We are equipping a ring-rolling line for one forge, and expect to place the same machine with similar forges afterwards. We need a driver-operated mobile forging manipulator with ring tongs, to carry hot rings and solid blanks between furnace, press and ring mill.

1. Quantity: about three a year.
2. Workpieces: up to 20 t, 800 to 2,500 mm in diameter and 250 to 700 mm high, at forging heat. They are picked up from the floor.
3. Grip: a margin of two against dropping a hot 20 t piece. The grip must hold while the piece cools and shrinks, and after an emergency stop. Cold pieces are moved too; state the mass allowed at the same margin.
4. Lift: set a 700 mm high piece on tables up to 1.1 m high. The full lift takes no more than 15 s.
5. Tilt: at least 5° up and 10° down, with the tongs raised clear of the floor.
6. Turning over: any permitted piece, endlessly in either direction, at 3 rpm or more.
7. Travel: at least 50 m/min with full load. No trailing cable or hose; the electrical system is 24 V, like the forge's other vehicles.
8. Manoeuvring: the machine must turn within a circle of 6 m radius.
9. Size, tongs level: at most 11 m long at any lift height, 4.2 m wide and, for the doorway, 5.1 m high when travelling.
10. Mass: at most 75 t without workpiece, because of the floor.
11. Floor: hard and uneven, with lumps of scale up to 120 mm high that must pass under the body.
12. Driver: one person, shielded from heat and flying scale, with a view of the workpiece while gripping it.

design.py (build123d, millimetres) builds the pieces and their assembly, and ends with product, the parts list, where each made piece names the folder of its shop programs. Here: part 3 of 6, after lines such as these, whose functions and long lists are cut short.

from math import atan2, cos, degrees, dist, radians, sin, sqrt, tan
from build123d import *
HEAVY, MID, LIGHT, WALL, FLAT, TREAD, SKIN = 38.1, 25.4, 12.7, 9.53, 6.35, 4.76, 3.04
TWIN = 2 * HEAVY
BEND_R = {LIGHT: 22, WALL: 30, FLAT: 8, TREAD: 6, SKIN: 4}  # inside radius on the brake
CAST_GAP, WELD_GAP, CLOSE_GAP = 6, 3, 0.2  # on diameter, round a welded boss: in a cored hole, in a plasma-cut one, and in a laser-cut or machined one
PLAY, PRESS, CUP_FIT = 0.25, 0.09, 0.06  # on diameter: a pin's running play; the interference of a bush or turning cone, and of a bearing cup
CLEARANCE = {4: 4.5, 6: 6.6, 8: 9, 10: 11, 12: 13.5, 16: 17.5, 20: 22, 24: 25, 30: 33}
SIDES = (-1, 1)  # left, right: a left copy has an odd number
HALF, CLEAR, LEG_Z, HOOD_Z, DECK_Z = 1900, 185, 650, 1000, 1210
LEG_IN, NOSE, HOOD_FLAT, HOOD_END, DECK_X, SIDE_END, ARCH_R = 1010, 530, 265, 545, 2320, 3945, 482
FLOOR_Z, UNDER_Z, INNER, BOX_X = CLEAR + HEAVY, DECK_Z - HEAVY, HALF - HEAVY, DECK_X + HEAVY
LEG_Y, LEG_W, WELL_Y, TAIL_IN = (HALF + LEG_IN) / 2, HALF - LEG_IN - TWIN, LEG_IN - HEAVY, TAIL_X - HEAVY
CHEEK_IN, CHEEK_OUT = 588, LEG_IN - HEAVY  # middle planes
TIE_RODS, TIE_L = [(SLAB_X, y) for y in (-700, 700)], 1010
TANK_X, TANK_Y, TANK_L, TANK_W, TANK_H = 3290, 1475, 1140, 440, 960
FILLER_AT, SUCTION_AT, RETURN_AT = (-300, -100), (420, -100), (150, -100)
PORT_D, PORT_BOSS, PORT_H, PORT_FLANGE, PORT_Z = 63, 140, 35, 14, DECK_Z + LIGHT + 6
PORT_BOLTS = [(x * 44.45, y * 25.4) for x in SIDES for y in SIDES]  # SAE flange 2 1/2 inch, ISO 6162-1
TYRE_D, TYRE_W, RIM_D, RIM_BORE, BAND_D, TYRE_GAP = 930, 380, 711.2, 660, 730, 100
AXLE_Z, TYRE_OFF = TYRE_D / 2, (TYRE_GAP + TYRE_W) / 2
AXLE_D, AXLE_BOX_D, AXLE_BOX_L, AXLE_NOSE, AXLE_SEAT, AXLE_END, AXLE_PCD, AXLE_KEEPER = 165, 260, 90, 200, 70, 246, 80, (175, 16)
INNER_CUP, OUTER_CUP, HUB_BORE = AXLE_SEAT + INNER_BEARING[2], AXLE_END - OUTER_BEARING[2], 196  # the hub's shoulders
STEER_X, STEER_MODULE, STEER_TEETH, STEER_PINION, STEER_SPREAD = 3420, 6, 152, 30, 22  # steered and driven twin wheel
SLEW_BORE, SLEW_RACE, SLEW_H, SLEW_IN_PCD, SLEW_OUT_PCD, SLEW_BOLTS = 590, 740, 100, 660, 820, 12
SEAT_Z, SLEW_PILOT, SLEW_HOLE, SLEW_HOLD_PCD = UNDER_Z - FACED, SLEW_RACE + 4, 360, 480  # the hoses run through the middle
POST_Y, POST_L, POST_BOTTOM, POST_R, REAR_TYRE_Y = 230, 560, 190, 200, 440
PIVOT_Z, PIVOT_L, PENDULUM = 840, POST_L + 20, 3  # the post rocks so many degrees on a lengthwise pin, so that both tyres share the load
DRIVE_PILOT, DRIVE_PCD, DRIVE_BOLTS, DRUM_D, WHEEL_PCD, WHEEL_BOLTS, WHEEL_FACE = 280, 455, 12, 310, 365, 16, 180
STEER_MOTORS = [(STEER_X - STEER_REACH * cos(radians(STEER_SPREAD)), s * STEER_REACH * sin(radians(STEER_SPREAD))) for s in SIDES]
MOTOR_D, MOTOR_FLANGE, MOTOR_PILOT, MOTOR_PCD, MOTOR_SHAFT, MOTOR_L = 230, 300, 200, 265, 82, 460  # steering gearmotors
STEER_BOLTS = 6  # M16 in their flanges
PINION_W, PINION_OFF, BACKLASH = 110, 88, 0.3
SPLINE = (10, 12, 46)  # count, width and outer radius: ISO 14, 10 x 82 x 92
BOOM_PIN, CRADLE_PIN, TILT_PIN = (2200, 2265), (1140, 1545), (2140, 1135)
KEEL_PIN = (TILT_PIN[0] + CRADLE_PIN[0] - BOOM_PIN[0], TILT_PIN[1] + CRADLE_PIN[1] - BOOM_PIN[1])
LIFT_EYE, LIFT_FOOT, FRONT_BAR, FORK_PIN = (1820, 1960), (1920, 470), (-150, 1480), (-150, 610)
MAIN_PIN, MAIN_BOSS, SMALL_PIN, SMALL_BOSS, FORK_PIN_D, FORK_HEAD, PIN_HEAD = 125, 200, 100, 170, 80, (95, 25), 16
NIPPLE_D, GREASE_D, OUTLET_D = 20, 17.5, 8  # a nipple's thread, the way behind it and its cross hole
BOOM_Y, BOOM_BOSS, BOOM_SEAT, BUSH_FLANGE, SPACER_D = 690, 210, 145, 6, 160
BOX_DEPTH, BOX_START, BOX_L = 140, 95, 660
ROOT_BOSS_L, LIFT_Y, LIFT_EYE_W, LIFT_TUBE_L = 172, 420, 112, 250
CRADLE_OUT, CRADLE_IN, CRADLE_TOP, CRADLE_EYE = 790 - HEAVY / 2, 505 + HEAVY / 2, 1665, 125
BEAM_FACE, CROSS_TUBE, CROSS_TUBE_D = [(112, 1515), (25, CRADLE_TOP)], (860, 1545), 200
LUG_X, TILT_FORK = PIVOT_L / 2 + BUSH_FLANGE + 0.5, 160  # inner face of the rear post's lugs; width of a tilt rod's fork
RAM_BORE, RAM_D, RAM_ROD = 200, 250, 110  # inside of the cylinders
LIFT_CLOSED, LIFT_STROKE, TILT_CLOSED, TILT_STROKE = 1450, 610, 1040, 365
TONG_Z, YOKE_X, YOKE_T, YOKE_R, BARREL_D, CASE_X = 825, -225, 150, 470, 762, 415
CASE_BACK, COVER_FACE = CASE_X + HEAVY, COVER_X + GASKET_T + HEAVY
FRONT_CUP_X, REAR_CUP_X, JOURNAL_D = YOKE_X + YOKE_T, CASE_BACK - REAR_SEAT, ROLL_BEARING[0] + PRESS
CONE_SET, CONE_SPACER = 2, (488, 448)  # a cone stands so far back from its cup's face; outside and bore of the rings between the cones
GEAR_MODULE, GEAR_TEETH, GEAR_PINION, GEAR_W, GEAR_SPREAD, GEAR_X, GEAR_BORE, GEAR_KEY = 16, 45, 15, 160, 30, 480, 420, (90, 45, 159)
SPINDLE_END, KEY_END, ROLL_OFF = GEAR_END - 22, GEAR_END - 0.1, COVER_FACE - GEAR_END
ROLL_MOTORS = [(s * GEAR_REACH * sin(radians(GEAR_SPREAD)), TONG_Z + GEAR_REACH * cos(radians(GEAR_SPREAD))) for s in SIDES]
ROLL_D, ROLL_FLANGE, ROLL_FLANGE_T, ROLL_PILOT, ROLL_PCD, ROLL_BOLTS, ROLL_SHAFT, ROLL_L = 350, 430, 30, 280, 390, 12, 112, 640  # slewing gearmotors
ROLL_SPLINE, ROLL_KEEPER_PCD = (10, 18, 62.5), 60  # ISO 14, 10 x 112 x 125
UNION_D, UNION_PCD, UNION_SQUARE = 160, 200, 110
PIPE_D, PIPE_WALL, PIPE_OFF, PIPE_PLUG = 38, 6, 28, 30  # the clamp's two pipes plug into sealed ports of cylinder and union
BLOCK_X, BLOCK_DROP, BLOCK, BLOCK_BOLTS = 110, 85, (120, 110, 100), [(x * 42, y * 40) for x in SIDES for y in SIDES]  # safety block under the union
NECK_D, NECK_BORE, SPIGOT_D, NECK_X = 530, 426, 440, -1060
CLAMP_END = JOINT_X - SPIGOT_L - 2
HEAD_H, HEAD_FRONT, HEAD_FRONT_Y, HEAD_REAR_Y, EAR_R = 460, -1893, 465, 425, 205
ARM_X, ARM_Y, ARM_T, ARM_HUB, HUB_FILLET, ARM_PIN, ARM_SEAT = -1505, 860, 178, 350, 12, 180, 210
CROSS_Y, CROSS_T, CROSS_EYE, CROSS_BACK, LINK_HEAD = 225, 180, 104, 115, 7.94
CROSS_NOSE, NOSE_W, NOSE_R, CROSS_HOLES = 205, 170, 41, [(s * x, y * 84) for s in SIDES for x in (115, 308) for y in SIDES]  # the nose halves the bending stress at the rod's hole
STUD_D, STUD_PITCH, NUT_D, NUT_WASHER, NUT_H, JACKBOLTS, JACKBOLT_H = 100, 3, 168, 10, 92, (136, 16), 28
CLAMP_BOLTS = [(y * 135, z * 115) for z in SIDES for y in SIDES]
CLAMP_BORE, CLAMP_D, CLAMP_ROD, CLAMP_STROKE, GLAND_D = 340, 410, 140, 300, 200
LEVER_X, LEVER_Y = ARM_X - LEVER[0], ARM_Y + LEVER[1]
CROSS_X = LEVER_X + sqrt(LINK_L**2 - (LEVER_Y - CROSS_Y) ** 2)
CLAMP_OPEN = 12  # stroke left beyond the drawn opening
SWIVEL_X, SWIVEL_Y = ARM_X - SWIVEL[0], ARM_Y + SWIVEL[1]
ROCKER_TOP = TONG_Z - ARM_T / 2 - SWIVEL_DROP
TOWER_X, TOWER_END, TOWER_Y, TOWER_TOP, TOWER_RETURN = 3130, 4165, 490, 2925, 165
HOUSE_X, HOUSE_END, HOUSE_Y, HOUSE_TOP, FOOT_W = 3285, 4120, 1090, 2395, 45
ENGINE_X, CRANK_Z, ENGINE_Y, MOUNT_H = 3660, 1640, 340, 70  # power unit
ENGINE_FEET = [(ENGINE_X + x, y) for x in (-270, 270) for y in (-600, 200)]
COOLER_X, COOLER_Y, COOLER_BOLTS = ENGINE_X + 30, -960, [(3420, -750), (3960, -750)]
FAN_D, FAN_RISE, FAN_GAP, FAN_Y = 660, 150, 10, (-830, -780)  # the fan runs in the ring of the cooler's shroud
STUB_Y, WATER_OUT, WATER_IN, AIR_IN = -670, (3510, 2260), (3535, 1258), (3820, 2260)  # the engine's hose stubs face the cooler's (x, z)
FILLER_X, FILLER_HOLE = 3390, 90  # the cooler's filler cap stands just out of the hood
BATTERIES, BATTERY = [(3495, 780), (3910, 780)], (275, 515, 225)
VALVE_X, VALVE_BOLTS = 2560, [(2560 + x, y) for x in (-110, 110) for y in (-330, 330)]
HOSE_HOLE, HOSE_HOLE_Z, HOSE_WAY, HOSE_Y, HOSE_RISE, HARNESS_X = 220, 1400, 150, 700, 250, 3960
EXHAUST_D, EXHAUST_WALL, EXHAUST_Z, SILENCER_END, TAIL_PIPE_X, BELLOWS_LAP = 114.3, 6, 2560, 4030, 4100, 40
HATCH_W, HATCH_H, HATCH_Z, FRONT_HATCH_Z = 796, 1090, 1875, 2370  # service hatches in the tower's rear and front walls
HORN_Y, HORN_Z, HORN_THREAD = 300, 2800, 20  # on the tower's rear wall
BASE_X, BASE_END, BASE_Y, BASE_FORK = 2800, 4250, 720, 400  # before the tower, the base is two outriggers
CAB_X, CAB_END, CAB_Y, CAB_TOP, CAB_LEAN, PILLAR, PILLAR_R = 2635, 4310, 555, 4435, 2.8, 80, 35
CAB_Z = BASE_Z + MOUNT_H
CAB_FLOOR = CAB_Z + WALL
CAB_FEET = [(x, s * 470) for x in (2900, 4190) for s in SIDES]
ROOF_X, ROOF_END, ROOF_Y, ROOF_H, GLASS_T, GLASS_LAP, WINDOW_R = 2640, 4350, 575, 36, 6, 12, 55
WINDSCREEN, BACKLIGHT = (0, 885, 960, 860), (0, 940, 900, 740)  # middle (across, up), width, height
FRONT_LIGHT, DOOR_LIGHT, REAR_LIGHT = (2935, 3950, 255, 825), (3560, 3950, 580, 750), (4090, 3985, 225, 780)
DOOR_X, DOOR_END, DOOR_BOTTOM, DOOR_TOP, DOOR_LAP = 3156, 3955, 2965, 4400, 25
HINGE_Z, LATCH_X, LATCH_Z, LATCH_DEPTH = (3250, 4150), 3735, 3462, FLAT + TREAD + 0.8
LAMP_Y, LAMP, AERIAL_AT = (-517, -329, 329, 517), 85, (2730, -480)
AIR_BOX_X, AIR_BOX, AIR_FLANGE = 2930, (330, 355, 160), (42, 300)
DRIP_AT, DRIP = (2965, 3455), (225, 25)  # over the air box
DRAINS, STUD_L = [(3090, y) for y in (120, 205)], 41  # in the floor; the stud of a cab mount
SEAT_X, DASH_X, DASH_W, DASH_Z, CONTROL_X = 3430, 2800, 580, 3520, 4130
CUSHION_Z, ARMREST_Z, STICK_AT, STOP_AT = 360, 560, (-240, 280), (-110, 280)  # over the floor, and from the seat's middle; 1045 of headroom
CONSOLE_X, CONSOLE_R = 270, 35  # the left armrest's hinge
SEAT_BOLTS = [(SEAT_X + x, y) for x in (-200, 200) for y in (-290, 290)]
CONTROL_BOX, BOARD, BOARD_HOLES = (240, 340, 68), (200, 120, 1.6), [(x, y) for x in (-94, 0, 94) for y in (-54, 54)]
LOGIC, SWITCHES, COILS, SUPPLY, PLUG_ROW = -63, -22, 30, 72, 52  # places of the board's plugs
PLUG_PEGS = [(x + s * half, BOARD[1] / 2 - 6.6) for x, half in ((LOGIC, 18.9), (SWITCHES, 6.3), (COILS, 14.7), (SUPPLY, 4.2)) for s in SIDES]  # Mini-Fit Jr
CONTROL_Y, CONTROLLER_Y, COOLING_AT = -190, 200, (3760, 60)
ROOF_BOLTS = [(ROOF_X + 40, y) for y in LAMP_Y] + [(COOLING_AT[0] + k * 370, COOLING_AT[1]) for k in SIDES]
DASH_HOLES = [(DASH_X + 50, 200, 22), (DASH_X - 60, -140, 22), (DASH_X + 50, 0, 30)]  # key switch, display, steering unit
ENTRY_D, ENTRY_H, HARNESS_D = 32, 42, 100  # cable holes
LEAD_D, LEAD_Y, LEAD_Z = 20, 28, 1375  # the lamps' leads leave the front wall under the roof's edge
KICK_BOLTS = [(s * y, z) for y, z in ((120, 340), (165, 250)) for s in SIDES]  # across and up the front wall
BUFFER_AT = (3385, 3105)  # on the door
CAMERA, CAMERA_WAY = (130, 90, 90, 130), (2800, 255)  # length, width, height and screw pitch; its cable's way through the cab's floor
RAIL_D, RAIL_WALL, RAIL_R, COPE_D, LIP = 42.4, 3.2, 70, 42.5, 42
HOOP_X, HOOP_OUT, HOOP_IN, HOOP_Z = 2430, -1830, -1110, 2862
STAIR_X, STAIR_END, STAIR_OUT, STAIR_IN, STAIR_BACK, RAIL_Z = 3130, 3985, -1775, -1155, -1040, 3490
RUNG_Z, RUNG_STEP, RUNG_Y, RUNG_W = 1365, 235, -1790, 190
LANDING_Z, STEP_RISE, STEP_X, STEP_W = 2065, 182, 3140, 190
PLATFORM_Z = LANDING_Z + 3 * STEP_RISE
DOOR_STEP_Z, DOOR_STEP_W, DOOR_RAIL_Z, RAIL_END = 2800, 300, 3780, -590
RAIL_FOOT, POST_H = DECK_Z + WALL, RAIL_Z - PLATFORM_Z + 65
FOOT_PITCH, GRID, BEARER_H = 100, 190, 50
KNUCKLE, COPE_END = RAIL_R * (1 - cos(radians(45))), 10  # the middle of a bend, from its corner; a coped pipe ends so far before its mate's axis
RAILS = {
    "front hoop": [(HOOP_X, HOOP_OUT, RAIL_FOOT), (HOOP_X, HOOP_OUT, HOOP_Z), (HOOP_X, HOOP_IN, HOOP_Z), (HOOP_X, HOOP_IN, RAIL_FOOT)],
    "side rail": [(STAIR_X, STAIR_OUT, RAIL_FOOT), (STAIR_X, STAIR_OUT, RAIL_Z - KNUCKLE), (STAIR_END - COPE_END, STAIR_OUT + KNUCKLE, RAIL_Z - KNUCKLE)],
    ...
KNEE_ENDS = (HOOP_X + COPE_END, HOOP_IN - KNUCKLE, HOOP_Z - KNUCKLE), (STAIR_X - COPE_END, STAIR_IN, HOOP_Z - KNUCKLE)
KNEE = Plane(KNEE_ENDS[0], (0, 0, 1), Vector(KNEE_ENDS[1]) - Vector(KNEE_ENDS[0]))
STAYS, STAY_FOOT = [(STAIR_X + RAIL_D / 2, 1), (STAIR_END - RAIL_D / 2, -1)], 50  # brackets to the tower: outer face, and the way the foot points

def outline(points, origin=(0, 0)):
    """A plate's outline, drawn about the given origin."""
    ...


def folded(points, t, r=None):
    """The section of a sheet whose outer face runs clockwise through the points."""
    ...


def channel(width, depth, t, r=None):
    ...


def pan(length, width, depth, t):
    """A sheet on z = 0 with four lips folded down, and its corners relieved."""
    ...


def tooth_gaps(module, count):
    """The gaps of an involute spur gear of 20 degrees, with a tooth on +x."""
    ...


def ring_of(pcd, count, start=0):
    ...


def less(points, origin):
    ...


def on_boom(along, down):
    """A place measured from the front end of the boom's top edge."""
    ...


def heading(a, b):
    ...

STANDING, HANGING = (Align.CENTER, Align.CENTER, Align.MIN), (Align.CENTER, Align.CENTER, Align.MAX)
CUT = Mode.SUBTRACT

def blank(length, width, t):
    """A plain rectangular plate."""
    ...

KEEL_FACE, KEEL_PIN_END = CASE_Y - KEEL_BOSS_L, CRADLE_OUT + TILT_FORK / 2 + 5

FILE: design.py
def make_cab_base():
    origin = ((BASE_X + BASE_END) / 2, 0)
    with BuildPart() as plate:
        with BuildSketch():
            half = [(TOWER_X, BASE_FORK, 50), (BASE_X, BASE_FORK, 20), (BASE_X, BASE_Y, 50), (BASE_END, BASE_Y, 50)]
            add(outline(half + [(x, -y, r) for x, y, r in half[::-1]], origin))
            with Locations(less([(HARNESS_X, 0)], origin)):  # harness
                Circle(HARNESS_D / 2, mode=CUT)
        extrude(amount=MID / 2, both=True)
        with Locations(less(CAB_FEET, origin)):
            Cylinder(CLEARANCE[16] / 2, MID, mode=CUT)
    return plate.part


# ---------------------------------------------------------------- cab

FRONT_H = (CAB_TOP - CAB_Z) / cos(radians(CAB_LEAN))


def pillar_x(z):
    """Where the leaning front's return ends."""
    return CAB_X + PILLAR / cos(radians(CAB_LEAN)) + (z - CAB_Z) * tan(radians(CAB_LEAN))


def cab_end(height, window):
    with BuildPart() as wall:
        extrude(channel(2 * CAB_Y, PILLAR, TREAD, PILLAR_R), height, dir=(0, 0, 1))
        with BuildSketch(Plane.XZ):
            with Locations(window[:2]):
                RectangleRounded(*window[2:], WINDOW_R)
        extrude(amount=TREAD, mode=CUT)
    return wall.part


def make_cab_front():
    with BuildPart() as wall:
        add(cab_end(FRONT_H, WINDSCREEN))
        with BuildSketch(Plane.XZ):
            for d, places in ((LEAD_D, [(s * LEAD_Y, LEAD_Z) for s in SIDES]), (CLEARANCE[6], KICK_BOLTS)):
                with Locations(places):
                    Circle(d / 2)
        extrude(amount=TREAD, mode=CUT)
    return wall.part


def make_kick_plate():  # guards the front wall from the driver's boots
    with BuildPart() as plate:
        extrude(outline([(-290, 60, 20), (290, 60, 20), (135, 370, 20), (-135, 370, 20)]), FLAT)
        with Locations(KICK_BOLTS):
            Cylinder(3, FLAT, align=STANDING, mode=CUT)
    return plate.part


def make_cab_rear():
    return cab_end(CAB_TOP - CAB_Z, BACKLIGHT)


def cab_side(door):
    origin, end = (CAB_X, CAB_Z), CAB_END - PILLAR
    with BuildPart() as wall:
        with BuildSketch():
            add(outline([(pillar_x(CAB_Z), CAB_Z), (DOOR_X - 20, CAB_Z), (DOOR_X + 20, DOOR_BOTTOM), (end, DOOR_BOTTOM), (end, CAB_TOP), (pillar_x(CAB_TOP), CAB_TOP)], origin))
            for x, z, w, h in (FRONT_LIGHT, REAR_LIGHT) if door else (FRONT_LIGHT, DOOR_LIGHT, REAR_LIGHT):
                with Locations(less([(x, z)], origin)):
                    RectangleRounded(w, h, WINDOW_R, mode=CUT)
            if door:
                add(outline([(DOOR_X + DOOR_LAP, CAB_FLOOR, 10), (DOOR_END - DOOR_LAP, CAB_FLOOR, 10), (DOOR_END - DOOR_LAP, DOOR_TOP - DOOR_LAP, 30),
                             (DOOR_X + DOOR_LAP, DOOR_TOP - DOOR_LAP, 30)], origin), mode=CUT)
                with Locations((AIR_BOX_X - CAB_X, AIR_BOX[1] / 2)):  # fresh air
                    Circle(70, mode=CUT)
        extrude(amount=TREAD / 2, both=True)
    return wall.part


def make_cab_left():
    return cab_side(True)


def make_cab_right():
    return cab_side(False)


def make_cab_floor():
    front, rear, y, origin = CAB_X + TREAD + 0.5, CAB_END - TREAD, CAB_Y - TREAD, (CAB_X, 0)
    with BuildPart() as plate:
        with BuildSketch():
            add(outline([(front, -y, PILLAR_R + 1), (rear, -y, PILLAR_R + 1), (rear, y, PILLAR_R + 1), (front, y, PILLAR_R + 1)], origin))
            with Locations(less(CAB_FEET, origin)):
                Circle(CLEARANCE[16] / 2, mode=CUT)
            with Locations(less([CAMERA_WAY], origin)):  # camera cable
                Circle(LEAD_D / 2, mode=CUT)
            with Locations((HARNESS_X - CAB_X, 0)):  # harness
                Circle(HARNESS_D / 2, mode=CUT)
        extrude(amount=WALL / 2, both=True)
        with Locations(less(SEAT_BOLTS + [(CONTROL_X, y + k * 130) for y in (CONTROL_Y, CONTROLLER_Y) for k in SIDES] + [(DASH_X + 150, s * 300 + k * 60) for s in SIDES for k in SIDES], origin)):
            Cylinder(4, WALL, mode=CUT)
        with Locations(less(DRAINS, origin)):
            Cylinder(NIPPLE_D / 2, WALL, mode=CUT)
    return plate.part


def make_cab_roof():
    origin = ((ROOF_X + ROOF_END) / 2, 0)
    with BuildPart() as roof:
        add(pan(ROOF_END - ROOF_X, 2 * ROOF_Y, ROOF_H, TREAD))
        with Locations(less(ROOF_BOLTS + [AERIAL_AT], origin)):
            Hole(CLEARANCE[8] / 2, TREAD)
        with Locations(less([COOLING_AT], origin)):  # cooled air
            Hole(150, TREAD)
    return roof.part


def make_door():
    origin = (DOOR_X, DOOR_BOTTOM)
    with BuildPart() as door:
        with BuildSketch():
            add(outline([(DOOR_X, DOOR_BOTTOM + 90, 20), (DOOR_X + 70, DOOR_BOTTOM, 20), (DOOR_END, DOOR_BOTTOM, 20), (DOOR_END, DOOR_TOP, 20), (DOOR_X, DOOR_TOP, 20)], origin))
            with Locations(less([DOOR_LIGHT[:2]], origin)):
                RectangleRounded(*DOOR_LIGHT[2:], WINDOW_R, mode=CUT)
            with Locations(less([(LATCH_X, LATCH_Z)], origin)):
                Circle(15, mode=CUT)
                with GridLocations(0, 90, 1, 2):
                    Circle(3, mode=CUT)
            with Locations(less([BUFFER_AT], origin)):
                Circle(4, mode=CUT)
        extrude(amount=FLAT / 2, both=True)
    return door.part


def make_latch_tongue():  # its bent tail opens the door from inside
    with BuildPart() as tongue:
        extrude(Plane.XZ * folded([(-90, -50), (-90, 0), (DOOR_END - LATCH_X, 0)], TREAD), 14, both=True)
        fillet(tongue.edges().filter_by(Axis.Z).group_by(Axis.X)[-1] + tongue.edges().filter_by(Axis.X).group_by(Axis.Z)[0], 8)
        Box(9.2, 9.2, 2 * TREAD, mode=CUT)
    return tongue.part


def make_air_box():
    with BuildPart() as box:
        add(pan(*AIR_BOX, SKIN))
    return box.part


def make_air_box_flange():
    return blank(*AIR_FLANGE, SKIN)


def make_drip_strip():
    return blank(*DRIP, TREAD)


def make_dash():
    with BuildPart() as dash:
        extrude(channel(DASH_W, DASH_Z - CAB_FLOOR, TREAD), 110, both=True)
        for x, y, d in DASH_HOLES:  # IEC 60947-5-1: 22.3 and 30.5
            with Locations(Location((y, 0, x - DASH_X), (-90, 0, 0))):
                Hole((22.3 if d == 22 else 30.5) / 2, TREAD)
    return dash.part


def make_control_box():
    with BuildPart() as box:
        add(pan(*CONTROL_BOX, SKIN))
        with Locations((0, -130), (0, 130)):
            Hole(CLEARANCE[8] / 2, SKIN)
        with Locations([(y, x) for x, y in BOARD_HOLES]):
            Hole(3.55, SKIN)
        with Locations([Location((-CONTROL_BOX[0] / 2, -y, -ENTRY_H), (0, -90, 0)) for y in (LOGIC, SWITCHES, COILS, SUPPLY)]):  # cable entries
            Hole(ENTRY_D / 2, SKIN)
    return box.part


def make_control_lid():
    with BuildPart() as lid:
        with BuildSketch():
            RectangleRounded(*CONTROL_BOX[:2], 8)
            with Locations((0, -130), (0, 130)):
                Circle(CLEARANCE[8] / 2, mode=CUT)
        extrude(amount=SKIN / 2, both=True)
    return lid.part

def make_driver_board():  # stop relays and valve drivers
    with BuildPart() as board:
        with BuildSketch():
            Rectangle(*BOARD[:2])
            with Locations(BOARD_HOLES):
                Circle(2.15, mode=CUT)
            with Locations(PLUG_PEGS):
                Circle(1.5, mode=CUT)
        extrude(amount=BOARD[2])
    return board.part


# ---------------------------------------------------------------- stairs and rails

def rail(points):
    """A bent pipe, about its first point."""
    with BuildPart() as pipe:
        with BuildLine() as path:
            FilletPolyline(*less(points, points[0]), radius=RAIL_R)
        with BuildSketch():
            Circle(RAIL_D / 2)
            Circle(RAIL_D / 2 - RAIL_WALL, mode=CUT)
        sweep(path=path.wire())
    return pipe.part


def bend_cope(corner, leg, way):
    """(middle, axis, diameter) of the cope of a pipe that runs along x, this way, into a rail's bend; "leg" is the way of that rail's top along y."""
    inward = Vector(0, leg, -1).normalized() * (KNUCKLE * sqrt(2) + 1.5)
    return Vector(corner) + inward + Vector(1.9 * way, 0, 0), Vector(0, leg, 1).normalized(), 47


def seen_from(plane, copes):
    return [(plane.to_local_coords(at), plane.to_local_coords(plane.origin + axis), d) for at, axis, d in copes]


SIDE_COPES = seen_from(Plane(RAILS["side rail"][0]), [bend_cope(RAILS["rear rail"][1], 1, 1)])
KNEE_COPES = seen_from(KNEE, [bend_cope(RAILS["front hoop"][2], -1, -1), (Vector(STAIR_X, STAIR_IN, HOOP_Z - KNUCKLE), Vector(0, 0, 1), COPE_D)])


def coped(pipe, copes):
    with BuildPart() as cut:
        add(pipe)
        for at, axis, d in copes:
            with Locations(Plane(at, z_dir=axis)):
                Cylinder(d / 2, 2 * RAIL_D, mode=CUT)
    return cut.part


def make_front_hoop():
    return rail(RAILS["front hoop"])


def make_side_rail():
    return coped(rail(RAILS["side rail"]), SIDE_COPES)


def make_rear_rail():
    return rail(RAILS["rear rail"])


def make_door_rail():
    return rail(RAILS["door rail"])


def straight_rail(length):
    with BuildPart() as pipe:
        with BuildSketch():
            Circle(RAIL_D / 2)
            Circle(RAIL_D / 2 - RAIL_WALL, mode=CUT)
        extrude(amount=length)
    return pipe.part


def make_knee_rail():
    return coped(straight_rail(dist(*KNEE_ENDS)), KNEE_COPES)


def make_rear_post():
    with BuildPart() as post:
        add(straight_rail(POST_H - COPE_END))
        with Locations((0, 0, POST_H)):  # coped to the rail
            Cylinder(COPE_D / 2, 2 * RAIL_D, rotation=(90, 0, 0), mode=CUT)
    return post.part


def make_rail_foot():
    with BuildPart() as plate:
        with BuildSketch():
            RectangleRounded(FOOT_PITCH + 40, 56, 8)
            Circle(6, mode=CUT)  # drain
            with GridLocations(FOOT_PITCH, 0, 2, 1):
                Circle(CLEARANCE[12] / 2, mode=CUT)
        extrude(amount=WALL / 2, both=True)
    return plate.part


def tread(length, width, posts):
    """A channel along x with its top on z = 0, notched for the posts that it is welded to."""
    with BuildPart() as step:
        extrude(Plane.YZ * channel(width, LIP, TREAD), length / 2, both=True)
        for post in posts:
            with Locations(post):
                Hole((RAIL_D + CLOSE_GAP) / 2, TREAD)
    return step.part


def make_rung():
    half = (STAIR_X - HOOP_X) / 2
    return tread(2 * half, RUNG_W, [(-half, HOOP_OUT - RUNG_Y), (half, STAIR_OUT - RUNG_Y)])


def make_landing():
    half, middle = (STAIR_X - HOOP_X) / 2, (HOOP_OUT + HOOP_IN) / 2
    return tread(2 * half, HOOP_IN - HOOP_OUT + 90, [(-half, HOOP_OUT - middle), (-half, HOOP_IN - middle), (half, STAIR_OUT - middle), (half, STAIR_IN - middle)])


def make_toe_bar():
    return blank(HOOP_IN - HOOP_OUT - RAIL_D, LIP, WALL)


def make_stair_step():
    half = (STAIR_IN - STAIR_OUT) / 2
    return tread(2 * half, STEP_W, [(s * half, STEP_X - STAIR_X) for s in SIDES])


def make_stringer():
    front, end = STAIR_X + RAIL_D / 2, STAIR_END - RAIL_D / 2
    with BuildPart() as plate:
        extrude(outline([(front, LANDING_Z), (front + 20, LANDING_Z), (front + 270, PLATFORM_Z - 70), (end, PLATFORM_Z - 70), (end, PLATFORM_Z - TREAD), (front, PLATFORM_Z - TREAD)],
                        (front, PLATFORM_Z)), FLAT / 2, both=True)
    return plate.part


def make_platform():
    length, width = STAIR_END - STAIR_X - RAIL_D, STAIR_BACK - STAIR_OUT + 10
    with BuildPart() as plate:
        Box(length, width, TREAD)
        with GridLocations(GRID, 56, 4, 12):
            Box(175, 40, 2 * TREAD, mode=CUT)
    return plate.part


def make_platform_beam():
    return blank(STAIR_END - STAIR_X - RAIL_D, 65, FLAT)


def make_platform_bearer():
    return blank(STAIR_BACK - FLAT - STAIR_OUT, BEARER_H, FLAT)


def make_landing_bearer():
    with BuildPart() as bar:
        with BuildSketch():
            Rectangle(HOOP_IN - HOOP_OUT + 90 - 2 * TREAD, LIP - TREAD, align=(Align.CENTER, Align.MAX))
            chamfer(vertices().group_by(Axis.Y)[-1], BEND_R[TREAD] + 1)
        extrude(amount=FLAT / 2, both=True)
    return bar.part


def make_step_bracket():  # from a step cheek to the tower
    with BuildPart() as bracket:
        extrude(folded([(0, TOWER_Y + STAIR_BACK + DOOR_STEP_W), (0, 0), (STAY_FOOT + 20, 0)], FLAT), 40, both=True)
        with BuildSketch(Plane.XZ):
            with Locations((STAY_FOOT, 0)):
                SlotOverall(20, CLEARANCE[8], rotation=90)
        extrude(amount=FLAT, mode=CUT)
    return bracket.part


def make_door_step():
    return tread(STAIR_END - STAIR_X - RAIL_D - 2 * FLAT, DOOR_STEP_W, [])


def make_front_step_cheek():
    return blank(STAIR_BACK + DOOR_STEP_W - STAIR_IN + 15, 145, FLAT)


def make_rear_step_cheek():
    return blank(DOOR_STEP_W + 15, 145, FLAT)


# ---------------------------------------------------------------- bought parts, to their outer sizes

HEADS = {4: 7, 6: 10, 8: 13, 12: 18, 16: 24, 20: 30, 30: 45}
KEYS = {4: 3, 6: 5, 8: 6, 12: 10, 16: 14, 20: 17, 24: 19, 30: 22}
ALONG_X, ALONG_Y = (0, 90, 0), (-90, 0, 0)
SPIGOT, FITTING_H, FILTER_H, FILTER_OFF, FUSE_BOX_H = 14, 30, 360, 125, 60


def block(x0, x1, y0, y1, z0, z1, r=0):
    with BuildPart() as box:
        with Locations((x0, y0, z0)):
            Box(x1 - x0, y1 - y0, z1 - z0, align=Align.MIN)
        if r:
            fillet(box.edges(), r)
    return box.part


def rod(d, z0, z1):
    return Solid.make_cylinder(d / 2, z1 - z0, Plane.XY.offset(z0))


def make_cap_screw(d, length):
    with BuildPart() as screw:
        Cylinder(HEADS[d] / 2, d, align=STANDING)
        Cylinder(d / 2, length, align=HANGING)
        with BuildSketch(Plane.XY.offset(d)):
            RegularPolygon(KEYS[d] / 2, 6, major_radius=False)
        extrude(amount=-0.55 * d, mode=CUT)
    return screw.part


def make_set_screw(length):
    with BuildPart() as screw:
        Cylinder(10, length, align=HANGING)
        with BuildSketch():
            RegularPolygon(5, 6, major_radius=False)
        extrude(amount=-11.7, mode=CUT)
    return screw.part


def make_nut(d, flats, height):
    with BuildPart() as nut:
        with BuildSketch():
            RegularPolygon(flats / 2, 6, major_radius=False)
            Circle(d / 2, mode=CUT)
        extrude(amount=height)
    return nut.part


def make_lock_nut():  # M8
    with BuildPart() as nut:
        add(make_nut(8, 13, 6.8))
        add(make_ring(8, 12, 9.2))
    return nut.part


def make_ring(bore, d, height):
    with BuildPart() as ring:
        Cylinder(d / 2, height, align=STANDING)
        if bore:
            Cylinder(bore / 2, height, align=STANDING, mode=CUT)
    return ring.part


def make_grommet(hole):  # its flange lies on z = 0
    with BuildPart() as grommet:
        add([rod(min(1.03 * hole, hole + 3), -8, 0), rod(hole + 7, 0, 3)])
        add(rod(hole - 8, -8, 3), mode=CUT)
    return grommet.part


def make_rail_plug():  # its head lies on z = 0
    with BuildPart() as plug:
        add([rod(RAIL_D - 2 * RAIL_WALL + 0.06, -12, 0), rod(42, 0, 4)])
        fillet(plug.edges().sort_by(Axis.Z)[-1], 3)
    return plug.part


def make_tie_rod():
    with BuildPart() as tie:
        Cylinder(12, TIE_L, align=HANGING)
    return tie.part


def make_screw_plug(height=6):  # M20
    with BuildPart() as plug:
        add(rod(NIPPLE_D, -12, 0))
        with BuildSketch():
            RegularPolygon(12, 6, major_radius=False)
        extrude(amount=height)
    return plug.part


def make_grease_nipple():
    with BuildPart() as nipple:
        add([make_screw_plug(), rod(10, 6, 9), rod(16, 9, 12)])
    return nipple.part


def make_breather():
    with BuildPart() as breather:
        add([make_screw_plug(12), rod(22, 12, 40)])
    return breather.part


def make_gear_key():  # the origin lies under its rear end
    return block(-GEAR_KEY[2], 0, -GEAR_KEY[0] / 2, GEAR_KEY[0] / 2, 0, GEAR_KEY[1])


def raceway(size, z):
    return size[1] / 2 - 0.2 * (size[1] - size[0]) + z * tan(radians(15))


def make_bearing_cup(size):
    width = 0.75 * size[2]
    with BuildPart() as cup:
        revolve(Plane.XZ * outline([(raceway(size, 0), 0), (size[1] / 2, 0), (size[1] / 2, width), (raceway(size, width), width)]), Axis.Z)
    return cup.part


def make_bearing_cone(size):
    bore, rib, width = size[0] / 2, size[0] / 2 + 0.23 * (size[1] - size[0]), 0.78 * size[2]
    with BuildPart() as cone:
        revolve(Plane.XZ * outline([(bore, CONE_SET), (raceway(size, CONE_SET) - 0.03, CONE_SET), (raceway(size, width) - 0.03, width), (rib, width + 2), (rib, size[2]), (bore, size[2])]), Axis.Z)
    return cone.part


def make_tyre():
    with BuildPart() as tyre:
        revolve(Plane.XZ * outline([(BAND_D / 2, -TYRE_W / 2), (TYRE_D / 2, -TYRE_W / 2, 25), (TYRE_D / 2, TYRE_W / 2, 25), (BAND_D / 2, TYRE_W / 2)]), Axis.Z)
    return tyre.part


def make_tyre_band():  # as sold it is about half a millimetre under the rim, and stretches to it
    return make_ring(RIM_D - PRESS, BAND_D, TYRE_W)


def make_slew_outer():
    with BuildPart() as ring:
        with BuildSketch():
            Circle(STEER_MODULE * (STEER_TEETH + 2) / 2)
            add(tooth_gaps(STEER_MODULE, STEER_TEETH), mode=CUT)
            Circle(SLEW_PILOT / 2, mode=CUT)
        extrude(amount=SLEW_H)
        with Locations((0, 0, SLEW_H / 2 + 5)):
            Cylinder(SLEW_RACE / 2 + 18.05, 36.1, mode=CUT)
        with Locations(ring_of(SLEW_OUT_PCD, SLEW_BOLTS)):
            Cylinder(10, 40, align=STANDING, mode=CUT)
    return ring.part


def make_slew_inner():  # with its rollers
    with BuildPart() as ring:
        add(rod(SLEW_RACE, 10, SLEW_H + 10))
        with Locations((0, 0, SLEW_H / 2 + 5)):
            Cylinder(SLEW_RACE / 2 + 18, 36)
        add(rod(SLEW_BORE, 0, SLEW_H + 10), mode=CUT)
        with Locations([(x, y, SLEW_H + 10) for x, y in ring_of(SLEW_IN_PCD, SLEW_BOLTS, 15)]):
            Hole(10, 40)
    return ring.part


def make_steering_motor_case():  # z = 0 is the mounting face
    with BuildPart() as case:
        add([rod(MOTOR_PILOT, 0, 30), rod(MOTOR_FLANGE, -20, 0), rod(MOTOR_D, -230, -20), rod(MOTOR_D - 40, -320, -230), rod(140, -MOTOR_L + 60, -320)])
        add(block(-65, 65, -65, 65, -MOTOR_L, -MOTOR_L + 60, 8))
        add([rod(110.1, -100, 30), rod(150.1, -60.05, -19.95)], mode=CUT)
        with Locations(ring_of(MOTOR_PCD, STEER_BOLTS, 180 / STEER_BOLTS)):
            Hole(CLEARANCE[16] / 2, 20)
    return case.part


def make_rotator_motor_case():  # z = 0 is the mounting face; the nose holds the output bearings, hard by the pinion
    nose = ROLL_OFF - 8
    with BuildPart() as case:
        add([rod(ROLL_PILOT, 0, nose), rod(ROLL_FLANGE, -ROLL_FLANGE_T, 0), rod(ROLL_D, -360, -ROLL_FLANGE_T), rod(ROLL_D - 80, -460, -360), rod(190, 80 - ROLL_L, -460)])
        add(block(-85, 85, -85, 85, -ROLL_L, 80 - ROLL_L, 10))
        add([rod(160.1, -150, nose), rod(210.1, -60.05, 40.05)], mode=CUT)
        with Locations(ring_of(ROLL_PCD, ROLL_BOLTS, 180 / ROLL_BOLTS)):
            Hole(CLEARANCE[20] / 2, ROLL_FLANGE_T)
    return case.part


def splined_shaft(body, d, spline, start, end, screws):
    with BuildPart() as shaft:
        add([*body, rod(d - 0.02, start, end)])
        with BuildSketch(Plane.XY.offset(start)):
            with PolarLocations(0, spline[0]):
                Rectangle(spline[2] - 0.5, spline[1] - 0.04, align=(Align.MIN, Align.CENTER))
        extrude(amount=end - start)
        add([rod(12, end - 28, end).moved(Pos(at)) for at in screws], mode=CUT)
    return shaft.part


def make_steering_motor_shaft():
    return splined_shaft([rod(110, -99, PINION_OFF), rod(150, -60, -20)], MOTOR_SHAFT, SPLINE, PINION_OFF, PINION_OFF + PINION_W - 1, [(0, 0)])


def make_rotator_motor_shaft():
    return splined_shaft([rod(160, -149, ROLL_OFF), rod(210, -60, 40)], ROLL_SHAFT, ROLL_SPLINE, ROLL_OFF, ROLL_OFF + GEAR_W - 1, ring_of(ROLL_KEEPER_PCD, 3))


def make_wheel_drive_case():  # z = 0 is the mounting face
    with BuildPart() as case:
        add([rod(DRIVE_PCD + 45, 0, 32), rod(DRIVE_PILOT, -HEAVY, 0), rod(230, -130, -HEAVY), rod(200, 32, 250), rod(240, 120, 200)])
        add(block(-85, 85, -85, 85, -200, -130, 10))
        with Locations([(x, y, 32) for x, y in ring_of(DRIVE_PCD, DRIVE_BOLTS)]):
            Hole(CLEARANCE[20] / 2, 32)
    return case.part


def make_wheel_drive_hub():
    with BuildPart() as hub:
        add([rod(DRUM_D, 34, 340), rod(WHEEL_PCD + 45, WHEEL_FACE - 34, WHEEL_FACE), rod(DRUM_D - 60, 340, 360)])
        add([rod(200.1, 34, 251), rod(240.1, 119.95, 200.05)], mode=CUT)
        with Locations([(x, y, WHEEL_FACE) for x, y in ring_of(WHEEL_PCD, WHEEL_BOLTS)]):
            Hole(10, 34)
    return hub.part


def ram_barrel(pin, eye_w, front, bore_from, ports):
    """Base eye about z, rod toward +x, port block toward -y."""
    eye = pin / 2 + 45
    with BuildPart() as barrel:
        with Locations(Rotation(*ALONG_X)):
            add(rod(RAM_D, bore_from - 50, front))
        Cylinder(eye, eye_w)
        add(block(0, bore_from - 45, -eye + 20, eye - 20, -50, 50))
        add(block(ports - 60, ports + 60, -RAM_D / 2 - 45, -RAM_D / 2 + 15, -50, 50))  # holding valves
        Cylinder(pin / 2, eye_w, mode=CUT)
        with Locations(Rotation(*ALONG_X)):
            add([rod(RAM_BORE, bore_from, front - 110), rod(RAM_ROD + 0.1, front - 110, front)], mode=CUT)
    return barrel.part


def make_lift_barrel():
    return ram_barrel(SMALL_PIN, LIFT_EYE_W, LIFT_CLOSED - 150, 200, 480)


def make_lift_rod():  # about its eye; the piston carries a stop tube
    tail = 200 - LIFT_CLOSED
    with BuildPart() as piston:
        with Locations(Rotation(*ALONG_X)):
            add([rod(RAM_BORE - 0.1, tail, -260 - LIFT_STROKE), rod(RAM_ROD, tail, -70)])
        Cylinder(SMALL_PIN / 2 + 45, LIFT_EYE_W)
        Cylinder(SMALL_PIN / 2, LIFT_EYE_W, mode=CUT)
    return piston.part


def make_tilt_barrel():
    return ram_barrel(MAIN_PIN, 2 * (CRADLE_OUT - CHEEK_IN - HEAVY) - 1, TILT_CLOSED - 240, 190, 230)


def make_tilt_rod():  # about its fork
    tail, eye = 190 - TILT_CLOSED, MAIN_PIN / 2 + 45
    with BuildPart() as piston:
        with Locations(Rotation(*ALONG_X)):
            add([rod(RAM_BORE - 0.1, tail, -350 - TILT_STROKE), rod(RAM_ROD, tail, -230)])
        Cylinder(eye, TILT_FORK)
        add(block(-235, 0, -75, 75, -TILT_FORK / 2, TILT_FORK / 2))
        add(block(-190, eye, -eye, eye, -HEAVY / 2 - 0.5, HEAVY / 2 + 0.5), mode=CUT)
        Cylinder(MAIN_PIN / 2, TILT_FORK, mode=CUT)
    return piston.part


def make_clamp_barrel():  # z = 0 is the face that bears on the head; its rim clears the neck's weld
    length = CLAMP_END - NECK_X
    with BuildPart() as barrel:
        add(rod(CLAMP_D, 0, length))
        chamfer(barrel.edges().sort_by(Axis.Z)[0], 12)
        add(rod(GLAND_D, -HEAVY, 0))
        add([rod(CLAMP_BORE, 110, 260 + CLAMP_STROKE), rod(CLAMP_ROD + 0.1, -HEAVY, 110)], mode=CUT)
        add([rod(PIPE_D + 0.1, length - PIPE_PLUG, length).moved(Pos(0, s * PIPE_OFF)) for s in SIDES], mode=CUT)
        add([rod(20, 0, 40).moved(Pos(z, y)) for y, z in CLAMP_BOLTS], mode=CUT)
    return barrel.part


def make_pipe_clamp():  # DIN 3015-3, group 5D
    with BuildPart() as clamp:
        with BuildSketch():
            RectangleRounded(54, 106, 4)
            with GridLocations(0, 2 * PIPE_OFF, 1, 2):
                Circle(PIPE_D / 2, mode=CUT)
        extrude(amount=15, both=True)
    return clamp.part


def make_clamp_accumulator():
    return screw_in(30, 110, 330, 20)


def make_safety_block():  # it hangs from z = 0, with the gauge toward +y and the bleed valve below it
    length, width, height = BLOCK
    with BuildPart() as body:
        Box(*BLOCK, align=HANGING)
        with Locations(Location((0, 0, -height / 2), ALONG_Y)):
            add([rod(16, 0, width / 2 + 20).moved(Pos(0, -15)), rod(63, width / 2 + 20, width / 2 + 50).moved(Pos(0, -15)), rod(24, 0, width / 2 + 18).moved(Pos(0, 32))])
            add(rod(30, -width / 2, 24 - width / 2), mode=CUT)
        with Locations(BLOCK_BOLTS):
            Hole(CLEARANCE[12] / 2, height)
    return body.part


def make_rod_nut():  # on its hardened washer, with a ring of jackbolts
    with BuildPart() as nut:
        add(make_ring(STUD_D, NUT_D, NUT_H))
        add(rod(STUD_D + 1, 0, NUT_WASHER), mode=CUT)
        with BuildSketch(Plane.XY.offset(NUT_H)):
            with PolarLocations(JACKBOLTS[0] / 2, JACKBOLTS[1]):
                RegularPolygon(8.5, 6, major_radius=False)
        extrude(amount=JACKBOLT_H)
    return nut.part


def make_clamp_rod():  # z = 0 is the shoulder behind the crosshead
    face = NECK_X + 110 + CLAMP_OPEN - CROSS_X - CROSS_BACK
    with BuildPart() as piston:
        add([rod(CLAMP_BORE - 0.1, face, face + 150), rod(CLAMP_ROD, 0, face), rod(STUD_D, -CROSS_BACK - CROSS_NOSE - NUT_H - 4, 0)])
    return piston.part


def make_union_housing():  # z = 0 is the mounting face
    with BuildPart() as housing:
        add([rod(UNION_D, -200, 30), rod(UNION_PCD + 30, -12, 0), rod(70, -250, -200), block(-BLOCK[1] / 2, BLOCK[1] / 2, 0, BLOCK_DROP, -BLOCK_X - BLOCK[0] / 2, BLOCK[0] / 2 - BLOCK_X)])
        with Locations([Location((y, BLOCK_DROP, -BLOCK_X - x), ALONG_Y) for x, y in BLOCK_BOLTS]):
            Hole(6, 24)
        add([rod(110.1, -180, 30), rod(130.1, -40.05, -19.95)], mode=CUT)
        with Locations(ring_of(UNION_PCD, 4, 45)):
            Hole(CLEARANCE[12] / 2, 12)
    return housing.part


def make_union_rotor():
    nose = ROLL_OFF - HEAVY
    with BuildPart() as rotor:
        add([rod(110, -179, nose - 2), rod(130, -40, -20)])
        with BuildSketch(Plane.XY.offset(nose - 2)):
            RectangleRounded(UNION_SQUARE, UNION_SQUARE, 20)
        extrude(amount=HEAVY)
        with Locations([(s * PIPE_OFF, 0, ROLL_OFF - 2) for s in SIDES]):
            Hole(PIPE_D / 2 + 0.05, PIPE_PLUG)
    return rotor.part


def make_engine():  # crankshaft along y; the origin is the middle of the pump pad
    foot = DECK_Z + MOUNT_H - CRANK_Z
    with BuildPart() as engine:
        add([block(-160, 160, -1010, -120, -130, 360, 15), block(-130, 130, -980, -150, -270, -120, 25), block(-135, 135, -990, -140, 350, 500, 10), block(-105, 105, -980, -150, 490, 580, 25)])
        with Locations(Rotation(*ALONG_Y)):
            add([rod(500, -130, -30), rod(230, -30, 0), rod(200, -1060, -1010)])  # flywheel housing SAE 3, damper
            with Locations((0, -FAN_RISE)):
                add([rod(120, FAN_Y[0] - ENGINE_Y, -1000), rod(FAN_D, FAN_Y[0] - ENGINE_Y, FAN_Y[1] - ENGINE_Y)])  # fan
            with Locations((225, 60)):
                add(rod(140, -420, -125))  # starter
            with Locations((225, -300)):
                add(rod(160, -1000, -780))  # alternator
            with Locations((225, -470)):
                add(rod(210, -640, -440))  # turbocharger
            with Locations((-220, -470)):
                add(rod(200, -800, -350))  # air cleaner
        for (x, z), d, root in ((WATER_OUT, 60, 400), (AIR_IN, 90, 400), (WATER_IN, 50, -100)):  # thermostat housing, intake elbow and the water pump's inlet
            x, y, z = x - ENGINE_X, STUB_Y - ENGINE_Y, z - CRANK_Z
            add(block(x - d / 2, x + d / 2, y, y + d + 20, min(root, z - d / 2), max(root, z + d / 2), 8))
        add(block(170, 280, -590, -490, 500, 800))
        add(block(170, 280, -590, -300, 790, 880))
        with Locations(Location((0, -ENGINE_Y, EXHAUST_Z - CRANK_Z), ALONG_X)):
            add([rod(280, -300, 320), rod(EXHAUST_D, 320, SILENCER_END - ENGINE_X)])  # silencer
        for x, y in less(ENGINE_FEET, (ENGINE_X, ENGINE_Y)):
            s = 1 if x > 0 else -1
            add(block(*sorted((s * 150, x + s * 50)), y - 50, y + 50, foot, foot + 8))
            add(block(*sorted((s * 150, s * 170)), y - 50, y + 50, foot, -100))
            with Locations((x, y, foot + 8)):
                Hole(CLEARANCE[16] / 2, 8)
        with Locations([Location((s * 90.5, 0, 0), ALONG_Y) for s in SIDES]):  # pad SAE C
            Hole(8, 28)
        with Locations(Rotation(*ALONG_Y)):
            Hole(63.55, 13)
    return engine.part


def make_pump():  # flange SAE C on z = 0, with a through drive for the next pump
    with BuildPart() as pump:
        with BuildSketch():
            SlotOverall(215, 150)
        extrude(amount=22)
        add([rod(127, -12.5, 0), block(-72, 72, -115, 115, 21, 270, 20), block(-55, 55, 110, 165, 80, 220, 8)])
        with BuildSketch(Plane.XY.offset(260)):
            SlotOverall(215, 150, rotation=90)
        extrude(amount=30)
        add(rod(127.1, 277, 290), mode=CUT)
        with Locations([(s * 90.5, 0, 22) for s in SIDES]):
            Hole(CLEARANCE[16] / 2, 22)
        with Locations([(0, s * 90.5, 290) for s in SIDES]):
            Hole(8, 28)
    return pump.part


def make_bellows():  # z = 0 is the end of the silencer's stub; a cuff with a band lies on each pipe
    gap = TAIL_PIPE_X - SILENCER_END
    with BuildPart() as bellows:
        add([rod(EXHAUST_D + 12, -BELLOWS_LAP, gap + BELLOWS_LAP), rod(EXHAUST_D + 26, 5, gap - 5)])
        add(rod(EXHAUST_D, -BELLOWS_LAP, gap + BELLOWS_LAP), mode=CUT)
    return bellows.part


def make_fuse_box():  # it clamps on a battery's pole
    with BuildPart() as box:
        add(block(-60, 40, -40, 40, 0, FUSE_BOX_H, 4))
        add(rod(18, 0, 19), mode=CUT)
    return box.part


def make_cooler():  # water, oil and charge air side by side; a shroud leads all the fan's air through the core, and a duct with a foam lip joins the core to the grille
    shroud, duct, ring = FAN_Y[0] - 15 - COOLER_Y, FLAT + 1 - HOUSE_Y - COOLER_Y, FAN_D + 2 * FAN_GAP
    with BuildPart() as cooler:
        add([block(-376, 363, 70, shroud, 90, 1000), block(-370, 370, duct, -70, 87, 1100)])
        add([block(-373, 360, 75, shroud - 3, 93, 997), block(-367, 367, duct, -75, 90, 1097)], mode=CUT)
        with Locations(Location((ENGINE_X - COOLER_X, 0, CRANK_Z + FAN_RISE - DECK_Z), ALONG_Y)):
            add(rod(ring + 6, shroud - 3, shroud + 50))
            add(rod(ring, shroud - 3, shroud + 50), mode=CUT)
        add([block(-360, 360, -75, 75, 0, 1090), block(-370, 370, -90, 90, 0, 90), block(-370, 370, -90, 90, 1000, 1100)])
        with Locations((FILLER_X - COOLER_X, 0)):  # filler neck and cap
            add([rod(50, 1100, HOUSE_TOP - DECK_Z + 4), rod(74, HOUSE_TOP - DECK_Z + 4, HOUSE_TOP - DECK_Z + 26)])
        for x, y in less(COOLER_BOLTS, (COOLER_X, COOLER_Y)):
            add(block(x - 35, x + 35, 0, y + 25, 0, 10))
            with Locations((x, y, 10)):
                Hole(CLEARANCE[12] / 2, 10)
    return cooler.part


def make_valve_bank():  # five sections, and the brake and pilot valves
    with BuildPart() as bank:
        add([block(-130, 130, -355, 355, 0, 12), block(-85, 85, -300, 300, 12, 170)])
        with GridLocations(100, 84, 2, 7):
            add(rod(45, 170, 240))
        with Locations([(x, y, 12) for x, y in less(VALVE_BOLTS, (VALVE_X, 0))]):
            Hole(CLEARANCE[12] / 2, 12)
    return bank.part


def make_accumulator():  # on its bracket, which lies on z = 0
    with BuildPart() as bottle:
        with Locations(Location((0, 0, 110), ALONG_Y)):
            Cylinder(88, 310)
        fillet(bottle.edges().filter_by(GeomType.CIRCLE), 70)
        add([block(-35, 35, -215, 215, 0, 12), block(-35, 35, -60, 60, 12, 32)])
        with Locations([(0, s * 190, 12) for s in SIDES]):
            Hole(CLEARANCE[16] / 2, 12)
    return bottle.part


def make_battery():
    with BuildPart() as battery:
        Box(*BATTERY, align=STANDING)
        chamfer(battery.edges().group_by(Axis.Z)[0], 5)
        with Locations([(x, BATTERY[1] / 2 - 50, BATTERY[2]) for x in (-80, 80)]):
            add(rod(18, 0, 18))
    return battery.part


def make_mount(stud=24):
    with BuildPart() as mount:
        add([rod(100, 0, MOUNT_H), rod(16, -stud, 0)])
        add(rod(16, MOUNT_H - 26, MOUNT_H), mode=CUT)
    return mount.part


def screw_in(d, body_d, height, spigot=SPIGOT):
    """A part that stands on a threaded spigot."""
    with BuildPart() as part:
        add([rod(d, -spigot, 0), rod(body_d, 0, height)])
        chamfer(part.edges().sort_by(Axis.Z)[-1], min(body_d, height) / 8)
    return part.part


def tank_port(height, tube=0):
    """A part on an SAE flange, with its O-ring; its tube dips into the tank."""
    with BuildPart() as part:
        with BuildSketch():
            RectangleRounded(114, 84, 12)
            with Locations(PORT_BOLTS):
                Circle(CLEARANCE[12] / 2, mode=CUT)
        extrude(amount=PORT_FLANGE)
        add([rod(78, 0, height), rod(PORT_D - 1, -max(tube, 10), 0)])
        add(rod(PORT_D - 6, -max(tube, 10), 0), mode=CUT)
    return part.part


def make_filler_cap():
    return tank_port(34)


def make_tank_fitting():
    return tank_port(FITTING_H, TANK_H - 50)


def make_return_filter():  # its bowl stands beside the flange's screws
    with BuildPart() as body:
        add([tank_port(100, TANK_H - 200), block(-28, 28, 0, FILTER_OFF, 35, 95), rod(150, 30, FILTER_H).moved(Pos(0, FILTER_OFF))])
    return body.part


def make_stop_button():
    return screw_in(22, 40, 40)


def make_key_switch():
    return screw_in(22, 30, 18)


def make_horn():  # its lead runs through the hollow spigot
    return screw_in(HORN_THREAD, 100, 60)


def make_buffer():
    return screw_in(8, 40, 20, 8)


def make_button_screw(d, length):
    with BuildPart() as screw:
        revolve(Plane.XZ * outline([(0, -length), (d / 2, -length), (d / 2, 0), (0.875 * d, 0), (0.875 * d, 0.1 * d), (0.65 * d, 0.55 * d, 0.5 * d), (0, 0.55 * d)]), Axis.Z)
    return screw.part


def make_aerial():
    return screw_in(8, 12, 130, 18)


def make_joystick():
    with BuildPart() as stick:
        add([rod(30, -12, 0), rod(70, 0, 40), rod(22, 40, 90), rod(42, 90, 190)])
        fillet(stick.edges().sort_by(Axis.Z)[-1], 15)
    return stick.part


def make_steering_unit():
    with BuildPart() as unit:
        add([rod(30, -SPIGOT, 0), rod(80, 0, 200)])
        with Locations((0, 0, 190)):
            Torus(135, 14)
            with PolarLocations(80, 3):
                Box(110, 24, 10)
    return unit.part


def make_display():
    with BuildPart() as display:
        add([rod(22, -SPIGOT, 0), rod(40, 0, 30), block(-18, 18, -70, 70, 25, 135, 5)])
    return display.part


def armrest(s):
    with BuildPart() as rest:
        add(block(-300, CONSOLE_X + 2 * CONSOLE_R, *sorted((s * 240, s * 345)), ARMREST_Z - 2 * CONSOLE_R, ARMREST_Z, 20))
        add(rod(30, ARMREST_Z - 15, ARMREST_Z).moved(Pos(STICK_AT[0], s * STICK_AT[1])), mode=CUT)
    return rest.part


CONSOLE_PIVOT = Location((CONSOLE_X, 0, ARMREST_Z - CONSOLE_R), ALONG_Y)


def make_seat():
    under = ARMREST_Z - 2 * CONSOLE_R
    with BuildPart() as seat:
        add([block(-220, 220, -310, 310, 0, 8), block(-150, 150, -150, 150, 8, CUSHION_Z - 110), block(-260, 240, -240, 240, CUSHION_Z - 120, CUSHION_Z, 45),
             block(190, 310, -235, 235, CUSHION_Z - 50, CUSHION_Z + 570, 50), armrest(1)])
        with Locations(CONSOLE_PIVOT):
            add([rod(36, -320, 300), rod(48, -300, -285)])
        add(block(CONSOLE_X - CONSOLE_R - 40, CONSOLE_X - CONSOLE_R, -320, -200, under - 30, under))  # the console meets this lug at both ends of its swing
        add(rod(22, ARMREST_Z - 17, ARMREST_Z).moved(Pos(STOP_AT)), mode=CUT)
        with Locations([(x, y, 8) for x, y in less(SEAT_BOLTS, (SEAT_X, 0))]):
            Hole(CLEARANCE[8] / 2, 8)
    return seat.part


def make_seat_console():  # it swings up with its joystick, and leaves 485 of the doorway free; while it is up, the hydraulics are locked
    with BuildPart() as console:
        add(armrest(-1))
        with Locations(CONSOLE_PIVOT):
            add([rod(36.1, -321, -235), rod(48.1, -300.05, -284.95)], mode=CUT)
    return console.part


def eared(length, width, height, pitch):
    """A sealed unit with two ears for M8 screws, along y."""
    with BuildPart() as unit:
        Box(length, width, height, align=STANDING)
        chamfer(unit.edges().group_by(Axis.Z)[-1], min(height, width) / 6)
        add(block(-15, 15, -pitch / 2 - 15, pitch / 2 + 15, 0, 8))
        with Locations([(0, s * pitch / 2, 8) for s in SIDES]):
            Hole(CLEARANCE[8] / 2, 8)
    return unit.part


def make_controller():
    return eared(200, 220, 50, 260)


def make_pedal():
    return eared(56, 80, 120, 120)


def make_angle_sensor():
    return eared(70, 44, 30, 70)


def make_camera():
    return eared(*CAMERA)


def make_cooling_unit():
    return eared(520, 690, 130, 740)


def make_lamp():  # the origin is the screw hole of its tab
    with BuildPart() as lamp:
        add([block(-50, 15, -15, 15, 0, 8), block(-95, -42, -LAMP / 2, LAMP / 2, 6 - LAMP, 6, 8)])
        with Locations((0, 0, 8)):
            Hole(CLEARANCE[8] / 2, 8)
    return lamp.part


def make_pane(width, height):
    with BuildPart() as pane:
        with BuildSketch():
            RectangleRounded(width + 2 * GLASS_LAP, height + 2 * GLASS_LAP, WINDOW_R + GLASS_LAP)
        extrude(amount=GLASS_T / 2, both=True)
    return pane.part


def make_hinge_pin():
    with BuildPart() as half:
        add([rod(16, -50, 0), rod(9, 0, 35), block(-6, 3, 0, 12, -50, -1)])
    return half.part


def make_hinge_socket():
    with BuildPart() as half:
        add([rod(16, 0, 50), block(0, 34, 1, 12 - FLAT, 1, 50)])
        add(rod(9.1, 0, 37), mode=CUT)
    return half.part


def make_latch_body():  # z = 0 is the door's outer face
    with BuildPart() as body:
        add([block(-62, 62, -57, 57, 0, 6), rod(29.5, 0.05 - LATCH_DEPTH, 0)])
        add(rod(16.1, -LATCH_DEPTH, 6), mode=CUT)
        with Locations((0, -45, 6), (0, 45, 6)):
            Hole(CLEARANCE[6] / 2, 6)
    return body.part


def make_latch_handle():  # with a square for the tongue
    with BuildPart() as handle:
        add([rod(16, -LATCH_DEPTH, 7), block(-30, 30, -12, 12, 6.1, 20), block(-4.5, 4.5, -4.5, 4.5, 0.3 - LATCH_DEPTH - TREAD, -LATCH_DEPTH)])
        add(rod(6, -LATCH_DEPTH - TREAD, -2), mode=CUT)
    return handle.part


# ---------------------------------------------------------------- placing

UP, DOWN, FORE, AFT, LEFT, RIGHT = (0, 0, 1), (0, 0, -1), (-1, 0, 0), (1, 0, 0), (0, -1, 0), (0, 1, 0)


def aim(at, z_dir=UP, x_dir=None):
    """The piece's z along z_dir."""
    return Plane(at, x_dir or (UP if abs(z_dir[0]) > 0.9 else AFT), z_dir).location


def side(xz, y, lean=0):
    """A plate drawn in x and z."""
    return Location((xz[0], y, xz[1]), (90, 0, lean))


def cross(x, y, z, s=1):
    """A plate drawn in y and z; s = -1 turns it about z."""
    return aim((x, y, z), (s, 0, 0), (0, s, 0))


def flat(x, y, z, s=1):
    """A plate drawn in x and y; s = -1 turns it over."""
    return aim((x, y, z), (0, 0, s))


def across(xz, y, way):
    """A turned piece along y."""
    return aim((xz[0], y, xz[1]), (0, way, 0))


def strip(p, q, y, t):
    """A plate across the machine whose face runs from p to q, with its thickness to the right of that way."""
    return side(((p[0] + q[0]) / 2, (p[1] + q[1]) / 2), y, heading(p, q)) * Location((0, -t / 2, 0), (-90, 0, 0))


def at_each(place, points, z=0, flip=False):
    return [place * Location((x, y, z), (180 * flip, 0, 0)) for x, y in points]


def mesh_turn(angle, wheel, pinion_teeth):
    """How far a pinion at this angle round its wheel is turned, so that its teeth stand in the wheel's gaps."""
    return angle + 180 + (angle * wheel + 180) / pinion_teeth


if __name__ == "__main__":
    PLIES = (-HEAVY / 2, HEAVY / 2)
    LEG_MID, BOX_MID, WELL_MID = (HOOD_END + DECK_X) / 2, (CLEAR + DECK_Z) / 2, (FLOOR_Z + UNDER_Z) / 2
    LOW, HIGH = CLEAR + HEAVY / 2, DECK_Z - HEAVY / 2
    AXLE, EAR_Z = (0, AXLE_Z), (HEAD_H - HEAVY) / 2
    LIFT_IN, CHEEK_FACE, CRADLE_FACE = LIFT_Y - LIFT_EYE_W / 2 - 2, CHEEK_IN - HEAVY, CRADLE_IN - HEAVY / 2
    ROOT_Y = CHEEK_IN + HEAVY + 0.5 + BUSH_FLANGE + ROOT_BOSS_L / 2
    tank = [flat(TANK_X, s * TANK_Y, DECK_Z + LIGHT / 2, s) for s in SIDES]

    ports = lambda at, sides=SIDES: [Location((TANK_X + at[0], s * (TANK_Y + at[1]), PORT_Z)) for s in sides]
    all_ports = ports(FILLER_AT) + ports(SUCTION_AT) + ports(RETURN_AT)
    wheels = [across(AXLE, s * LEG_Y, s * k) for k in (1, -1) for s in SIDES]  # outer pair, inner pair
    drives = [across((STEER_X, AXLE_Z), s * POST_Y, s) for s in SIDES]
    treads = [w * Pos(0, 0, TYRE_OFF) for w in wheels] + [d * Pos(0, 0, REAR_TYRE_Y - POST_Y) for d in drives]
    inner_bearings, outer_bearings = [w * Location((0, 0, INNER_CUP), (180, 0, 0)) for w in wheels], [w * Pos(0, 0, OUTER_CUP) for w in wheels]
    axle_keepers = [w * Pos(0, 0, AXLE_END) for w in wheels]
    pivot = lambda x, way=AFT: aim((STEER_X + x, 0, PIVOT_Z), way, RIGHT)
    steer = Location((STEER_X, 0, 0))
    steer_motors = [flat(x, y, DECK_Z, -1) for x, y in STEER_MOTORS]
    steer_shafts = [m * Rot(0, 0, -mesh_turn(180 - s * STEER_SPREAD, STEER_TEETH, STEER_PINION)) for m, s in zip(steer_motors, SIDES)]
    tong = lambda x, way=AFT: aim((x, 0, TONG_Z), way)
    roll_bearings = [tong(FRONT_CUP_X, FORE), tong(REAR_CUP_X)]
    roll_motors = [aim((COVER_FACE, y, z), FORE, RIGHT) for y, z in ROLL_MOTORS]
    roll_shafts = [aim((COVER_FACE, y, z), FORE) * Rot(0, 0, -mesh_turn(-s * GEAR_SPREAD, GEAR_TEETH, GEAR_PINION)) for (y, z), s in zip(ROLL_MOTORS, SIDES)]
    union = aim((COVER_FACE, 0, TONG_Z), FORE, RIGHT)
    safety_block = Location((COVER_FACE + BLOCK_X, 0, TONG_Z - BLOCK_DROP))
    cheek_pins = [across(p, s * CHEEK_FACE, s) for p in (BOOM_PIN, TILT_PIN) for s in SIDES]
    cradle_pins = [across(CRADLE_PIN, s * CRADLE_FACE, s) for s in SIDES]
    lift_pins = [across(p, s * (LIFT_IN - TWIN), s) for p in (LIFT_FOOT, LIFT_EYE) for s in SIDES]
    arm_pins = [Location((ARM_X, s * ARM_Y, TONG_Z - HEAD_H / 2)) for s in SIDES]
    keel_pins, post_pin = [across(KEEL_PIN, s * KEEL_FACE, s) for s in SIDES], pivot(-LUG_X - TWIN)
    all_pins = [(p, d) for places, d in ((cheek_pins, MAIN_PIN), (cradle_pins, MAIN_PIN), (lift_pins, SMALL_PIN), (arm_pins, ARM_PIN), (keel_pins + [post_pin], MAIN_PIN)) for p in places]
    nipples = [p * (Pos(0, 0, KEEL_PIN_END - KEEL_FACE) if 12 <= k < 14 else Location((0, 0, -PIN_HEAD), (180, 0, 0))) for k, (p, d) in enumerate(all_pins)]
    hatches, pipe_flange = [cross(TOWER_END, 0, HATCH_Z), cross(TOWER_X, 0, FRONT_HATCH_Z, -1)], cross(TOWER_END, 0, EXHAUST_Z)
    boom_bottom = strip(on_boom(BOX_START + MID, BOX_DEPTH - MID), on_boom(BOX_START + BOX_L - MID, BOX_DEPTH - MID), 0, MID)
    beam_top = flat(BEAM_FACE[1][0] + 29.5 + 130, 0, CRADLE_TOP - MID / 2)
    sensors = [boom_bottom * Location((0, 0, -MID / 2), (180, 0, 0)), beam_top * Location((60, 0, -MID / 2), (180, 0, 0))]
    swivels = [aim((SWIVEL_X, s * SWIVEL_Y, ROCKER_TOP), UP, (s, 0, 0)) for s in SIDES]
    link_ends = [(x, s * y) for x, y in ((CROSS_X, CROSS_Y), (LEVER_X, LEVER_Y)) for s in SIDES]
